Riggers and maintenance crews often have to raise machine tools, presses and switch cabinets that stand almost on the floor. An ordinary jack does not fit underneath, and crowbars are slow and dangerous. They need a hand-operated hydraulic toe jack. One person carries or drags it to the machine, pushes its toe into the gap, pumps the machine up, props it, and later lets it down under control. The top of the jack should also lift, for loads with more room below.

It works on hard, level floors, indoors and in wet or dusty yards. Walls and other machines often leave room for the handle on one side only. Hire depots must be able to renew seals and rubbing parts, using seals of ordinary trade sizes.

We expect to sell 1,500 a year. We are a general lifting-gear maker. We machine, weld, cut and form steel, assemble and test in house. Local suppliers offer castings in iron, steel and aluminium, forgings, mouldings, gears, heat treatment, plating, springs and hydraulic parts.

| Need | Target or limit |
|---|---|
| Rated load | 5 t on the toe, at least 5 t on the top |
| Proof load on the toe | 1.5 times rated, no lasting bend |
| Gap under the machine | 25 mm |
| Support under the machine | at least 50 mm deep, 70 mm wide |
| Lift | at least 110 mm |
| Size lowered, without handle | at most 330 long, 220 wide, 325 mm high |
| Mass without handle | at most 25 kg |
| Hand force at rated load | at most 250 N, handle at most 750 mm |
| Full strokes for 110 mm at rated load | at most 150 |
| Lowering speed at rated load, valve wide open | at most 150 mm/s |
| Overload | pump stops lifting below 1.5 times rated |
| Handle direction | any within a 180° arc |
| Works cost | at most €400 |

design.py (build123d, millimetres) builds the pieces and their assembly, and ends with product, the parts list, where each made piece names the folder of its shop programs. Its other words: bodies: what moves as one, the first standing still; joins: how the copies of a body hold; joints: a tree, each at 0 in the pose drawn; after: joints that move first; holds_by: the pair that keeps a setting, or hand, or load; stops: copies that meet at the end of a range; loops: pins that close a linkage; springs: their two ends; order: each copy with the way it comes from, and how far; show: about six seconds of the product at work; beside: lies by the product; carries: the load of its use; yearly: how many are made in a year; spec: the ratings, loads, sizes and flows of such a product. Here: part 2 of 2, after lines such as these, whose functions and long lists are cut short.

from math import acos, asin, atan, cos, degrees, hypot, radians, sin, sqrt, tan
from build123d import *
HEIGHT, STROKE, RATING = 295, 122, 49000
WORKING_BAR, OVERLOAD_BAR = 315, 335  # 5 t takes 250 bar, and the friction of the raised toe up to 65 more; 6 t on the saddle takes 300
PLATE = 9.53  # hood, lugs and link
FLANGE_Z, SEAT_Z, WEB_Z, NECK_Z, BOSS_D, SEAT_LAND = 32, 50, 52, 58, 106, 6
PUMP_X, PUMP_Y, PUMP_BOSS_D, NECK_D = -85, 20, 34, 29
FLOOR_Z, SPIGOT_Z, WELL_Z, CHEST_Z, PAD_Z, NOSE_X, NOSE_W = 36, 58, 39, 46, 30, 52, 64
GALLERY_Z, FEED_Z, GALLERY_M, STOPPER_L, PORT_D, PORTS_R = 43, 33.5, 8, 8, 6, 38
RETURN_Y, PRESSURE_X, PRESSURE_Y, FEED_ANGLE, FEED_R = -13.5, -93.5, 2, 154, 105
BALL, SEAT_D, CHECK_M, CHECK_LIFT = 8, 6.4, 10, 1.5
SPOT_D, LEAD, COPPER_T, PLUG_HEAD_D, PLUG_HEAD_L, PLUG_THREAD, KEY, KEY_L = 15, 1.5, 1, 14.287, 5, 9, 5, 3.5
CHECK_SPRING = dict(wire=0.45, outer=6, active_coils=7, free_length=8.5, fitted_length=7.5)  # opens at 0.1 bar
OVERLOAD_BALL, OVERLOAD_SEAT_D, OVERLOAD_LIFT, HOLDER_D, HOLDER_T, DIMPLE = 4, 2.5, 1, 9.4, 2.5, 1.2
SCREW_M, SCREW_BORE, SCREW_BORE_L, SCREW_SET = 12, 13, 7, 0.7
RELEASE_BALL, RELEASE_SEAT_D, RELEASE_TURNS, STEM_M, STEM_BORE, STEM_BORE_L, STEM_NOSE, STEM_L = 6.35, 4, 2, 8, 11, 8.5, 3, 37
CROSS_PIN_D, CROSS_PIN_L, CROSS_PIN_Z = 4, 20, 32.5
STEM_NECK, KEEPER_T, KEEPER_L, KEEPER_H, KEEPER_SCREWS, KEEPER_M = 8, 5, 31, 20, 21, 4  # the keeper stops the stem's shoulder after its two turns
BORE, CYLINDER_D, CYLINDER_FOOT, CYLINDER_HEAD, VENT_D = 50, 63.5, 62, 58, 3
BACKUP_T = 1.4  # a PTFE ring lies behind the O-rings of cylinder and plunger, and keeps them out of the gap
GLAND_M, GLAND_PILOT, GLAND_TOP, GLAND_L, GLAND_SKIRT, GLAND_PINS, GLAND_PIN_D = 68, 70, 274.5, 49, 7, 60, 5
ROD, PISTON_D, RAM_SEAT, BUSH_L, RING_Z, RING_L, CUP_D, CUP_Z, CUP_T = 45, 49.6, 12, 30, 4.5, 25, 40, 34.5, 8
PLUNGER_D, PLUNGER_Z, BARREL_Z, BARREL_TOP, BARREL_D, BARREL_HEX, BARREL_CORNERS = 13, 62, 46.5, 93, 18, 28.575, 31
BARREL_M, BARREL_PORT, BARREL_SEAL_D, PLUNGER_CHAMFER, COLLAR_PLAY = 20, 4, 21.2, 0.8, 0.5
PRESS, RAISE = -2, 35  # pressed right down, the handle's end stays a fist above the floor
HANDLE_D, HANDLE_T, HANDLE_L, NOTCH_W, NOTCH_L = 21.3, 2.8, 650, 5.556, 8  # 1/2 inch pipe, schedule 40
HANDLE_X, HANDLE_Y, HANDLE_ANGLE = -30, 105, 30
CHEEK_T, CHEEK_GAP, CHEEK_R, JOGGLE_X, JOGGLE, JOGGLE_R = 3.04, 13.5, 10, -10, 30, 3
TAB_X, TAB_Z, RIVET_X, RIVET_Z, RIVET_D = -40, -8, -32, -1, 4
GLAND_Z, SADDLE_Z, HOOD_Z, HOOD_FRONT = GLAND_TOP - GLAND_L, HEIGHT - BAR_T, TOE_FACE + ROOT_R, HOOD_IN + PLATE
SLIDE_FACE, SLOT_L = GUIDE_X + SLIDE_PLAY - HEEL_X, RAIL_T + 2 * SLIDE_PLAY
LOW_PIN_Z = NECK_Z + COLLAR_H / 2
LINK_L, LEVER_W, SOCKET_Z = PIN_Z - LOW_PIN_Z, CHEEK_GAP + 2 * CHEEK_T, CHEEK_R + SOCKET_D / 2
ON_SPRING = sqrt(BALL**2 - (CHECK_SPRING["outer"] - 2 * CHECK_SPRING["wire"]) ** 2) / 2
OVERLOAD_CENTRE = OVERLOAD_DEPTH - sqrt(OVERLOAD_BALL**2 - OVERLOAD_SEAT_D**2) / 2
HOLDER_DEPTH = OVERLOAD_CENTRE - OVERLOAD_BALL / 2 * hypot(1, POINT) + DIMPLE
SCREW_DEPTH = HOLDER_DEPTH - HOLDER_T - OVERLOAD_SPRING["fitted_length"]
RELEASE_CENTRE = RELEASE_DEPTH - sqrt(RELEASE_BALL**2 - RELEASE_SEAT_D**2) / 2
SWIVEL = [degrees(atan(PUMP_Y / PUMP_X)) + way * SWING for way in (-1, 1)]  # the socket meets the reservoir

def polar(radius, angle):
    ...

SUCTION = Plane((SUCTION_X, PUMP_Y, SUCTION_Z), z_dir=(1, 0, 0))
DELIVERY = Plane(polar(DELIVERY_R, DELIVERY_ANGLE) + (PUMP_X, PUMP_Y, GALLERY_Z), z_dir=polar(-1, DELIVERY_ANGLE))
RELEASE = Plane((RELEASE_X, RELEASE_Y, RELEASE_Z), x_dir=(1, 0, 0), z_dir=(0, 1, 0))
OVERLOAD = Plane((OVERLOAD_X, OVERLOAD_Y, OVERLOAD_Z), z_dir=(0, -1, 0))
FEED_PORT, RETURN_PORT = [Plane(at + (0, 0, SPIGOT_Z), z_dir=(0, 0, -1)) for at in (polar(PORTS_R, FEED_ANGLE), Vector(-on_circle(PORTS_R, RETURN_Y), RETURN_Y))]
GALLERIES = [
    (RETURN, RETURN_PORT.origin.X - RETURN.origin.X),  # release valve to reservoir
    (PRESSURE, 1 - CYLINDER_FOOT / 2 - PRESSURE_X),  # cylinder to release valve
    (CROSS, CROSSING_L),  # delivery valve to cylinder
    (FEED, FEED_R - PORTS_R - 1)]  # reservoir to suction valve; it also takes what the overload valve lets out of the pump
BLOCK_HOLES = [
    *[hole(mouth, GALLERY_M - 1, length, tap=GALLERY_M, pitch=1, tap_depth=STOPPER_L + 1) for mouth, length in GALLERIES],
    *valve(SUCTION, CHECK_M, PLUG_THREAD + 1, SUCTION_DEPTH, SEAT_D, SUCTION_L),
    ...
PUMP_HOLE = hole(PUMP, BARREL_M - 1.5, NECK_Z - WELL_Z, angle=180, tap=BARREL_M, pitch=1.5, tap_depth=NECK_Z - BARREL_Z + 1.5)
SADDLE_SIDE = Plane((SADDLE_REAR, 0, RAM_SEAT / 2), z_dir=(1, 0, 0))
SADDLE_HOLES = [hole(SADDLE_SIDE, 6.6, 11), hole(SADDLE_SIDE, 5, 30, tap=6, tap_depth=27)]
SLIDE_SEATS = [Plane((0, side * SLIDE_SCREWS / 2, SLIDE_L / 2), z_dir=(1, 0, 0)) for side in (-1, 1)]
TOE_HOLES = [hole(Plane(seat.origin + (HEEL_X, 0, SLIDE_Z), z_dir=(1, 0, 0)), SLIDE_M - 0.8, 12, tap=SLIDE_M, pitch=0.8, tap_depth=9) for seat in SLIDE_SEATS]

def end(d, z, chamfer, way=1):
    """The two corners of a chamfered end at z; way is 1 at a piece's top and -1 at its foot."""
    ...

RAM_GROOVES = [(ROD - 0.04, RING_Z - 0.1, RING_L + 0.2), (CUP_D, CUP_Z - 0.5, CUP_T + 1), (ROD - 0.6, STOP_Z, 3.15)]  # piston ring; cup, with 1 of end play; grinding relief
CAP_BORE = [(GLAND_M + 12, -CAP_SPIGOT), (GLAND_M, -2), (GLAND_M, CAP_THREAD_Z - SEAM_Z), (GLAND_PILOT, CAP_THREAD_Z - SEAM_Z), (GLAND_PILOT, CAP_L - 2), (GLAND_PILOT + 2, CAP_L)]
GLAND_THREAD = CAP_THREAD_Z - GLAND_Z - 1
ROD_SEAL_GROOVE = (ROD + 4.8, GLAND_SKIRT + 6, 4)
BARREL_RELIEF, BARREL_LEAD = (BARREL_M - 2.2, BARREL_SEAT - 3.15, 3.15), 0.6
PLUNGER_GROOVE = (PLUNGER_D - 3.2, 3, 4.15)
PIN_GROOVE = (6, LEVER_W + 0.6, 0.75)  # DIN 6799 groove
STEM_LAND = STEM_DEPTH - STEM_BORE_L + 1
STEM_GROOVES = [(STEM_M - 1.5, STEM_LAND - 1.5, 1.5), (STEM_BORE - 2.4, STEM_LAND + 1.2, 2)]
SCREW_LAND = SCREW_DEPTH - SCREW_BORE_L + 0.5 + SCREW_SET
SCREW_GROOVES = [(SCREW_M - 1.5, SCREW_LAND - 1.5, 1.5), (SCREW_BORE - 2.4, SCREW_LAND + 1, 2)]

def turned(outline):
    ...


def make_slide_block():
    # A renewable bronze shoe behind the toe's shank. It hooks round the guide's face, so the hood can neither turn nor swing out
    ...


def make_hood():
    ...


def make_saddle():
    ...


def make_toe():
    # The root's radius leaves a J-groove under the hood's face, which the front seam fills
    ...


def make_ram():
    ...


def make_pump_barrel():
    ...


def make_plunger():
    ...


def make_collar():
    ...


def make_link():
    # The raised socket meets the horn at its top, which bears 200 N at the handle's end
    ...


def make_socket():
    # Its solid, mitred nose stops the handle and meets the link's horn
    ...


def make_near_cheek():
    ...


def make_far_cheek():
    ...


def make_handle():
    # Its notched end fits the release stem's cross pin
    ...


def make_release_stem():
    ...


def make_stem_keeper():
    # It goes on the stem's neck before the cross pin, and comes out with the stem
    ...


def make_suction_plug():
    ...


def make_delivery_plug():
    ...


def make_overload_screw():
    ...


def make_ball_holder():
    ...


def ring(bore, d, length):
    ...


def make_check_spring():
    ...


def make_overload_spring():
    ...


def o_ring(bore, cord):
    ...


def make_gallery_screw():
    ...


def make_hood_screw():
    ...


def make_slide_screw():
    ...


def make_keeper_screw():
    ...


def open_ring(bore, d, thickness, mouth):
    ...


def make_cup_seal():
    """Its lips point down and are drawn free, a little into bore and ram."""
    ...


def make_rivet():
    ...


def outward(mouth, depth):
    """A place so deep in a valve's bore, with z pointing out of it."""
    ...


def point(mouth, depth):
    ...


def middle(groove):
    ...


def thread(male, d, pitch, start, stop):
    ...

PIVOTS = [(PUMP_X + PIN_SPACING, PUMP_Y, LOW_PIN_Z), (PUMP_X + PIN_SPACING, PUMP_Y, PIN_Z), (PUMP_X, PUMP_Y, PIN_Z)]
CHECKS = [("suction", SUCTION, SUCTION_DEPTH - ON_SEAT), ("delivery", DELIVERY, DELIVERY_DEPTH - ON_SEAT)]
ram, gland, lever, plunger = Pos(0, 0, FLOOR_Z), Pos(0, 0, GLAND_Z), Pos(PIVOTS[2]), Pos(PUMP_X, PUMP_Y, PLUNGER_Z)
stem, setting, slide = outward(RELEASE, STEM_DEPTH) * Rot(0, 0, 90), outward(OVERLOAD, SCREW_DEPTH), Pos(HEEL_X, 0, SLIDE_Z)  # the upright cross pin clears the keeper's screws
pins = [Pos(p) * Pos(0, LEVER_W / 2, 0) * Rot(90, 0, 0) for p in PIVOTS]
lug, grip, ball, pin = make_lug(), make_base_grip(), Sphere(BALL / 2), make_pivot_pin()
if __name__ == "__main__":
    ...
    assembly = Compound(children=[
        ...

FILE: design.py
        gland * middle(ROD_SEAL_GROOVE) * o_ring(44.5, 3),  # Rod O-ring-1
        ram * make_ram(),  # Ram-1
        ram * Pos(0, 0, RING_Z) * Rot(0, 0, 90) * open_ring(RAM_GROOVES[0][0], BORE - 0.06, RING_L, 2),  # Piston ring-1
        ram * Pos(0, 0, CUP_Z) * make_cup_seal(),  # Cup seal-1
        Pos() * make_hood(),  # Hood-1

        Pos(0, 0, SADDLE_Z) * make_saddle(),  # Saddle-1
        Pos() * make_toe(),  # Toe-1
        slide * make_slide_block(),  # Slide block-1
        *[slide * outward(seat, SLIDE_FACE + 0.5) * make_slide_screw() for seat in SLIDE_SEATS],  # Slide screw
        Pos(0, 0, SADDLE_Z) * outward(SADDLE_SIDE, 0) * make_hood_screw(),  # Hood screw-1
        Pos(PUMP_X, PUMP_Y, BARREL_Z) * middle(BARREL_RELIEF) * o_ring(17.3, 2.2),  # Barrel O-ring-1
        Pos(PUMP_X, PUMP_Y, BARREL_Z) * make_pump_barrel(),  # Pump barrel-1
        Pos(PUMP_X, PUMP_Y, NECK_Z) * make_collar(),  # Collar-1
        plunger * make_plunger(),  # Plunger-1
        plunger * middle(PLUNGER_GROOVE) * Pos(0, 0, -BACKUP_T / 2) * o_ring(9.5, 2),  # Plunger O-ring-1
        plunger * Pos(0, 0, sum(PLUNGER_GROOVE[1:]) - BACKUP_T) * open_ring(PLUNGER_GROOVE[0], PLUNGER_D - 0.04, BACKUP_T, 0.3),  # Backup ring-1
        Pos(PIVOTS[0]) * Pos(0, PLATE / 2, 0) * Rot(90, 0, 0) * make_link(),  # Link-1
        lever * Pos(0, 0, SOCKET_Z) * make_socket(),  # Socket-1
        lever * make_near_cheek(),  # Near cheek-1
        lever * make_far_cheek(),  # Far cheek-1
        lever * Pos(RIVET_X, -CHEEK_T, RIVET_Z) * Rot(90, 0, 0) * make_rivet(),  # Rivet-1
        *[place * pin for place in pins],  # Pivot pin
        *[place * Pos(0, 0, PIN_GROOVE[1]) * Rot(0, 0, 90) * open_ring(PIN_GROOVE[0], 12, 0.7, 5) for place in pins],  # E-clip
        *[outward(mouth, depth) * ball for _, mouth, depth in CHECKS],  # Check ball
        *[outward(mouth, depth - ON_SPRING) * make_check_spring() for _, mouth, depth in CHECKS],  # Check spring
        *[outward(mouth, 0) * ring(CHECK_M, 14, COPPER_T) for _, mouth, _ in CHECKS],  # Plug washer
        outward(SUCTION, -COPPER_T) * make_suction_plug(),  # Suction plug-1
        outward(DELIVERY, -COPPER_T) * make_delivery_plug(),  # Delivery plug-1

        outward(RELEASE, RELEASE_CENTRE) * Sphere(RELEASE_BALL / 2),  # Release ball-1
        stem * make_release_stem(),  # Release stem-1
        outward(RELEASE, 0) * make_stem_keeper(),  # Stem keeper-1
        *[outward(RELEASE, -KEEPER_T) * Pos(side * KEEPER_SCREWS / 2, 0, 0) * make_keeper_screw() for side in (-1, 1)],  # Keeper screw
        stem * Pos(-CROSS_PIN_L / 2, 0, CROSS_PIN_Z) * Rot(0, 90, 0) * turned([*end(CROSS_PIN_D, 0, 0.4, -1), *end(CROSS_PIN_D, CROSS_PIN_L, 0.4)]),  # Cross pin-1
        outward(OVERLOAD, OVERLOAD_CENTRE) * Sphere(OVERLOAD_BALL / 2),  # Overload ball-1
        outward(OVERLOAD, HOLDER_DEPTH) * make_ball_holder(),  # Ball holder-1
        outward(OVERLOAD, HOLDER_DEPTH - HOLDER_T) * make_overload_spring(),  # Overload spring-1
        setting * make_overload_screw(),  # Overload screw-1
        stem * middle(STEM_GROOVES[1]) * o_ring(8.5, 1.5),  # Stem O-ring-1
        setting * middle(SCREW_GROOVES[1]) * o_ring(10.5, 1.5),  # Overload O-ring-1
        *[outward(mouth, 0) * ring(GALLERY_M, 12, COPPER_T) for mouth, _ in GALLERIES],  # Gallery washer
        *[outward(mouth, -COPPER_T) * make_gallery_screw() for mouth, _ in GALLERIES],  # Gallery screw
        Pos(HANDLE_X, HANDLE_Y, HANDLE_D / 2) * Rot(0, 0, HANDLE_ANGLE) * Rot(-90, 0, 0) * make_handle(),  # Handle-1
    ])


RED, BLACK = "#e2421a paint", "#17171a paint"
S235, S355, C45, ALLOY = "mild steel S235", "structural steel S355", "steel C45", "alloy steel 42CrMo4"  # the alloy is sold tempered to about 30 HRC
S690 = "structural steel S690"  # base and lugs see up to 474 MPa with the proof load on the toe's tip
BORON = "bolt steel 23MnB4"  # a boron steel that hardens and still welds: carbon equivalent 0.42, yield 800 MPa at 30 HRC
MADE = {
    "Base": (S690, RED), "Valve block": ("cast steel", RED), "Cylinder": (S355, "steel"), "Reservoir": (S355, RED), "Reservoir cap": (S355, RED), "Guide": (S355, RED),
    "Lug": (S690, RED), "Base grip": (S235, RED), "Upper grip": (S355, RED), "Gland": ("ductile iron", "blackened steel"), "Ram": (ALLOY, "chrome"),
    "Hood": (S355, BLACK), "Saddle": (S355, BLACK), "Toe": (BORON, BLACK), "Slide block": ("phosphor bronze", "bronze"), "Handle": (S355, RED),
    "Pump barrel": (ALLOY, RED), "Collar": (ALLOY, RED), "Plunger": (ALLOY, "chrome"), "Link": (ALLOY, RED), "Socket": (S355, RED),
    "Near cheek": (S355, RED), "Far cheek": (S355, RED), "Pivot pin": (ALLOY, RED), "Release stem": (C45, RED), "Stem keeper": (ALLOY, "zinc steel"), "Suction plug": (C45, "zinc steel"),
    "Delivery plug": (C45, "zinc steel"), "Overload screw": (C45, "zinc steel"), "Ball holder": (C45, "steel"),
    "Check spring": ("spring steel", "steel"), "Overload spring": ("spring steel", "steel")}
NBR = {"material": "rubber NBR", "finish": "black rubber"}
COPPER = {"material": "copper", "finish": "copper"}
BOUGHT = {
    "Fill plug": {"bought": "push-in rubber plug for an 8 mm hole", **NBR},
    "Strainer": {"bought": "push-in thimble strainer for a 6 mm port, 0.15 mm mesh", "material": "PA6", "finish": "white plastic"},
    "Gland O-ring": {"bought": "ORING 66x2", **NBR}, "Rod O-ring": {"bought": "ORING 44.5x3", **NBR}, "Cylinder O-ring": {"bought": "ORING 57.5x2.5", **NBR},
    "Barrel O-ring": {"bought": "ORING 17.3x2.2", **NBR}, "Plunger O-ring": {"bought": "ORING 9.5x2", **NBR},  # those under pressure are 90 Shore
    "Stem O-ring": {"bought": "ORING 8.5x1.5", **NBR}, "Overload O-ring": {"bought": "ORING 10.5x1.5", **NBR},
    "Cup seal": {"bought": "polyurethane piston U-cup seal 40 x 50 x 8, 400 bar", "material": "TPU", "finish": "blue plastic"},
    # With 5 t on the fully raised toe the bush bears 60 MPa, the ring 41 and the slide block 18
    "Gland bush": {"bought": "PTFE-lined steel-backed dry bush (DU) ISO 3547 45 x 50 x 30, 140 MPa, friction 0.06", "material": "steel DC01", "finish": "steel"},
    "Piston ring": {"bought": "split piston guide ring 45 x 50 x 25, PTFE-filled fabric laminate, 100 MPa, friction 0.08 in oil", "material": "phenolic laminate",
                    "finish": "grey plastic"},
    "Backup ring": {"bought": "split PTFE backup ring 9.8 x 13 x 1.4", "material": "PTFE", "finish": "white plastic", "flexible": True},
    "Cylinder backup ring": {"bought": "split PTFE backup ring 58.1 x 62 x 1.4", "material": "PTFE", "finish": "white plastic", "flexible": True},
    "Plug washer": {"bought": "copper sealing washer DIN 7603 10 x 14 x 1", **COPPER},
    "Gallery washer": {"bought": "copper sealing washer DIN 7603 8 x 12 x 1", **COPPER},
    "Gallery screw": {"bought": "screw plug with collar DIN 908 M8x1", "material": C45, "finish": RED, "threads": [thread(True, GALLERY_M, 1, (0, 0, 0), (0, 0, -STOPPER_L))]},
    "Hood screw": {"bought": "ISO4762 M6x30"}, "Slide screw": {"bought": "ISO10642 M5x12"}, "Keeper screw": {"bought": "ISO10642 M4x12"},
    "E-clip": {"bought": "DIN6799 6", "finish": RED}, "Rivet": {"bought": "RIVET 4x6.08", "finish": RED}, "Cross pin": {"bought": "ISO2338 4x20", "finish": RED},
    "Check ball": {"bought": "BALL 8"}, "Release ball": {"bought": "BALL 6.35"}, "Overload ball": {"bought": "BALL 4"}}

PIECES = {name: {"folder": name.lower().replace(" ", "_"), "material": material, "finish": finish} for name, (material, finish) in MADE.items()}
TAPPED = {"Valve block": [PUMP_HOLE, *BLOCK_HOLES], "Saddle": SADDLE_HOLES, "Toe": TOE_HOLES}
for name, holes in TAPPED.items():
    PIECES[name]["threads"] = [thread(False, h["tap"], h.get("pitch", 1), h["at"], h["at"] + h["along"] * h["tap_depth"]) for h in holes if "tap" in h]
for name, male, d, pitch, z0, z1 in [
        ("Reservoir cap", False, GLAND_M, 1.5, CAP_BORE[2][1], CAP_BORE[1][1]), ("Gland", True, GLAND_M, 1.5, GLAND_THREAD, 0), ("Pump barrel", True, BARREL_M, 1.5, BARREL_RELIEF[1], 0),
        ("Suction plug", True, CHECK_M, 1, 0, -PLUG_THREAD), ("Delivery plug", True, CHECK_M, 1, 0, -PLUG_THREAD), ("Release stem", True, STEM_M, 1, STEM_LAND, STEM_NOSE),
        ("Overload screw", True, SCREW_M, 1, SCREW_LAND, 0)]:
    PIECES[name]["threads"] = [thread(male, d, pitch, (0, 0, z0), (0, 0, z1))]

X, Y, Z, BACK, NEAR, BELOW = [1, 0, 0], [0, 1, 0], [0, 0, 1], [-1, 0, 0], [0, -1, 0], [0, 0, -1]


def put(way, travel, *copies):
    """One step for each copy, all from the same side."""
    return [{"put": [copy], "from": way, "travel": travel} for copy in copies]


def fit(mouth, *copies):
    """Into a mouth of the valve block."""
    return put(list(-mouth.z_dir), 40, *copies)


def group(name, first, *steps):
    return {"group": name, "steps": [{"put": [first]}, *steps]}


def strokes(count):
    for k in range(1, count + 1):
        yield {"move": {"pump": RAISE, "suction": CHECK_LIFT, "delivery": 0}, "seconds": 0.5}
        yield {"move": {"pump": PRESS, "suction": 0, "delivery": CHECK_LIFT, "lift": STROKE * k / count}, "seconds": 0.6}


UNDER_RAM, IN_TANK, IN_PUMP = [-BORE / 2, 0, FLOOR_Z + 1], point(RETURN_PORT, 1), [PUMP_X, PUMP_Y, BARREL_Z - 2]

product = {
    "name": "Hydraulic toe jack",
    "yearly": 1500,
    "pieces": PIECES | BOUGHT,
    "bodies": {
        "frame": ["Base-1"],
        "hood": ["Ram-1", "Piston ring-1", "Cup seal-1", "Hood-1", "Saddle-1", "Toe-1", "Slide block-1", "Slide screw-1", "Slide screw-2", "Hood screw-1"],
        "collar": ["Collar-1", "Pivot pin-1", "E-clip-1"],
        "plunger": ["Plunger-1", "Plunger O-ring-1", "Backup ring-1"],
        "link": ["Link-1"],
        "socket": ["Socket-1", "Near cheek-1", "Far cheek-1", "Rivet-1", "Pivot pin-2", "Pivot pin-3", "E-clip-2", "E-clip-3"],
        "stem": ["Release stem-1", "Cross pin-1", "Stem O-ring-1"],
        "release ball": ["Release ball-1"], "suction ball": ["Check ball-1"], "delivery ball": ["Check ball-2"], "overload ball": ["Overload ball-1", "Ball holder-1"]},
    "joins": [
        # MAG welds: 6 mm fillets on the toe's shank (both sides and top) and the saddle, 3 mm on the cheeks, 4 mm elsewhere. The block's seam stops short
        # of its mouths. The reservoir's two seams are oil-tight, and the lower one fills its bevel. Beads aren't drawn
        *[[a, b, "weld"] for a, b in [
            ("Valve block-1", "Base-1"), ("Lug-1", "Base-1"), ("Lug-2", "Base-1"), ("Base grip-1", "Base-1"), ("Base grip-2", "Base-1"),
            ("Reservoir-1", "Valve block-1"), ("Reservoir cap-1", "Reservoir-1"), ("Guide-1", "Reservoir-1"), ("Guide-1", "Valve block-1"),
            ("Upper grip-1", "Reservoir-1"), ("Saddle-1", "Hood-1"), ("Toe-1", "Hood-1"), ("Near cheek-1", "Socket-1"), ("Far cheek-1", "Socket-1")]],
        ["Cross pin-1", "Release stem-1", "press"], ["Gland bush-1", "Gland-1", "press"], ["Strainer-1", "Valve block-1", "press"], ["Fill plug-1", "Reservoir-1", "snap"]],
    "joints": [
        {"name": "lift", "type": "slide", "on": "frame", "moves": "hood", "at": [0, 0, FLOOR_Z], "axis": Z, "range": [0, STROKE], "holds_by": "load"},
        {"name": "swivel", "type": "hinge", "on": "frame", "moves": "collar", "at": [PUMP_X, PUMP_Y, LOW_PIN_Z], "axis": Z, "range": SWIVEL},
        {"name": "plunger", "type": "slide", "on": "collar", "moves": "plunger", "at": [PUMP_X, PUMP_Y, PLUNGER_Z], "axis": Z},
        {"name": "link", "type": "hinge", "on": "collar", "moves": "link", "at": PIVOTS[0], "axis": Y},
        {"name": "pump", "type": "hinge", "on": "plunger", "moves": "socket", "at": PIVOTS[2], "axis": Y, "range": [PRESS, RAISE], "holds_by": ["Plunger O-ring-1", "Pump barrel-1"]},
        {"name": "release", "type": "screw", "on": "frame", "moves": "stem", "at": point(RELEASE, 0), "axis": NEAR, "pitch": 1, "range": [0, 360 * RELEASE_TURNS]},
        # The oil pushes the ball after the stem, which the keeper stops after two turns
        {"name": "release ball", "type": "slide", "on": "frame", "moves": "release ball", "at": point(RELEASE, RELEASE_CENTRE), "axis": NEAR,
         "range": [0, RELEASE_TURNS], "after": {"release": 360 * RELEASE_TURNS}, "holds_by": "load"},
        *[{"name": name, "type": "slide", "on": "frame", "moves": f"{name} ball", "at": point(mouth, depth), "axis": -mouth.z_dir, "range": [0, CHECK_LIFT]} for name, mouth, depth in CHECKS],
        {"name": "overload", "type": "slide", "on": "frame", "moves": "overload ball", "at": point(OVERLOAD, OVERLOAD_CENTRE), "axis": Y, "range": [0, OVERLOAD_LIFT]}],
    # Oil, not a link, joins pump and lift. The overload screw is set once against a load cell and then locked, so it has no joint
    "loops": [{"between": ["socket", "link"], "at": PIVOTS[1], "axis": Y}],
    "stops": [{"joint": joint, "at": at, "between": [a, b]} for joint, at, a, b in [
        ("lift", 0, "Ram-1", "Valve block-1"), ("lift", STROKE, "Ram-1", "Gland-1"),
        ("pump", PRESS, "Plunger-1", "Pump barrel-1"), ("pump", RAISE, "Socket-1", "Link-1"),
        ("swivel", SWIVEL[0], "Socket-1", "Reservoir-1"), ("swivel", SWIVEL[1], "Socket-1", "Reservoir-1"),
        ("release", 0, "Release stem-1", "Release ball-1"), ("release", 360 * RELEASE_TURNS, "Release stem-1", "Stem keeper-1"),
        ("release ball", 0, "Release ball-1", "Valve block-1"), ("release ball", RELEASE_TURNS, "Release ball-1", "Release stem-1"),
        ("suction", 0, "Check ball-1", "Valve block-1"), ("suction", CHECK_LIFT, "Check ball-1", "Suction plug-1"),
        ("delivery", 0, "Check ball-2", "Valve block-1"), ("delivery", CHECK_LIFT, "Check ball-2", "Delivery plug-1"),
        ("overload", 0, "Overload ball-1", "Valve block-1"), ("overload", OVERLOAD_LIFT, "Ball holder-1", "Overload screw-1")]],
    "springs": [
        *[{"copy": f"Check spring-{k}", "from": [f"{name} ball", point(mouth, depth - ON_SPRING)], "to": ["frame", point(mouth, depth - ON_SPRING - CHECK_SPRING["fitted_length"])]}
          for k, (name, mouth, depth) in enumerate(CHECKS, 1)],
        {"copy": "Overload spring-1", "from": ["overload ball", point(OVERLOAD, HOLDER_DEPTH - HOLDER_T)], "to": ["frame", point(OVERLOAD, SCREW_DEPTH)]}],

    # The weldments are washed and painted before any seal goes in. Hood screw, slide screws, keeper screws and overload screw go in with
    # anaerobic thread lock, the guide is greased, and VG 22 oil is poured in before the fill plug; none of these is listed
    "order": [
        {"put": ["Base-1"]},
        *put(Z, 60, "Valve block-1", "Lug-1", "Lug-2", "Base grip-1", "Base grip-2", "Reservoir-1", "Reservoir cap-1"),
        *put(X, 40, "Guide-1"), *put(BACK, 30, "Upper grip-1"),
        group("hood", "Toe-1", *put(Z, 90, "Hood-1"), *put(Z, 30, "Saddle-1"), *put(BACK, 40, "Slide block-1", "Slide screw-1", "Slide screw-2")),
        group("socket", "Socket-1", *put(NEAR, 30, "Near cheek-1"), *put(Y, 30, "Far cheek-1"), *put(NEAR, 15, "Rivet-1")),
        group("ram", "Ram-1", *put(BELOW, 50, "Cup seal-1", "Piston ring-1")),
        group("cylinder", "Cylinder-1", *put(BELOW, 25, "Cylinder backup ring-1", "Cylinder O-ring-1"), *put(BELOW, 260, "@ram")),
        group("gland", "Gland-1", *put(Z, 40, "Rod O-ring-1", "Gland bush-1", "Gland O-ring-1")),
        group("barrel", "Pump barrel-1", *put(BELOW, 30, "Collar-1", "Barrel O-ring-1")),
        group("plunger", "Plunger-1", *put(BELOW, 12, "Backup ring-1", "Plunger O-ring-1")),
        group("stem", "Release stem-1", *put(NEAR, 25, "Stem keeper-1"), *put(Z, 25, "Cross pin-1"), *put(Y, 20, "Stem O-ring-1")),
        group("screw", "Overload screw-1", *put(NEAR, 15, "Overload O-ring-1")),
        *[step for k, (mouth, _) in enumerate(GALLERIES, 1) for step in fit(mouth, f"Gallery washer-{k}", f"Gallery screw-{k}")],
        *fit(SUCTION, "Check ball-1", "Check spring-1", "Plug washer-1", "Suction plug-1"),
        *fit(DELIVERY, "Check ball-2", "Check spring-2", "Plug washer-2", "Delivery plug-1"),
        *fit(OVERLOAD, "Overload ball-1", "Ball holder-1", "Overload spring-1", "@screw"), *fit(RELEASE, "Release ball-1", "@stem", "Keeper screw-1", "Keeper screw-2"),
        {"put": ["Strainer-1"], "path": [[0, 0, 10], list(polar(-PORTS_R / 2, FEED_ANGLE)), [0, 0, 220]]},
        *put(Z, 250, "@cylinder"), *put(Z, 70, "@gland", "@barrel", "@plunger", "Link-1", "@socket"),
        *put(Y, 25, "Pivot pin-1", "Pivot pin-2", "Pivot pin-3"), *put(BELOW, 8, "E-clip-1", "E-clip-2", "E-clip-3"),
        *put(BACK, 15, "Fill plug-1"), *put(Z, 290, "@hood"), *put(BACK, 35, "Hood screw-1"), *put(Z, 30, "Handle-1")],
    "beside": ["Handle-1"],
    "show": [*strokes(4), {"move": {"pump": 0, "delivery": 0, "release": 360}, "seconds": 0.6},
             {"move": {"release ball": 1}, "seconds": 0.1}, {"move": {"lift": 0}, "seconds": 1.2}, {"move": {"release ball": 0, "release": 0}, "seconds": 0.4}],
    "carries": [{"on": ["Toe-1"], "newtons": RATING}],
    "spec": {
        "size": [None, None, HEIGHT], "grams": 24000,
        "loads": [{"on": "Saddle-1", "newtons": 1.2 * RATING, "way": BELOW, "at": [0, 0, HEIGHT]}, {"in": "Cylinder-1", "bar": OVERLOAD_BAR}, {"in": "Pump barrel-1", "bar": OVERLOAD_BAR}],
        "flows": [
            {"of": "oil", "bar": 1, "in": IN_TANK, "out": IN_PUMP, "open": {"suction": CHECK_LIFT}, "shut": {"suction": 0}},
            {"of": "oil", "bar": WORKING_BAR, "in": IN_PUMP, "out": UNDER_RAM, "open": {"delivery": CHECK_LIFT}, "shut": {"delivery": 0}},
            {"of": "oil", "bar": WORKING_BAR, "in": UNDER_RAM, "out": IN_TANK, "open": {"release": 360 * RELEASE_TURNS, "release ball": RELEASE_TURNS}, "shut": {"release": 0}},
            {"of": "oil", "bar": OVERLOAD_BAR, "in": IN_PUMP, "out": IN_TANK, "open": {"overload": OVERLOAD_LIFT}, "shut": {"overload": 0}}]},
}
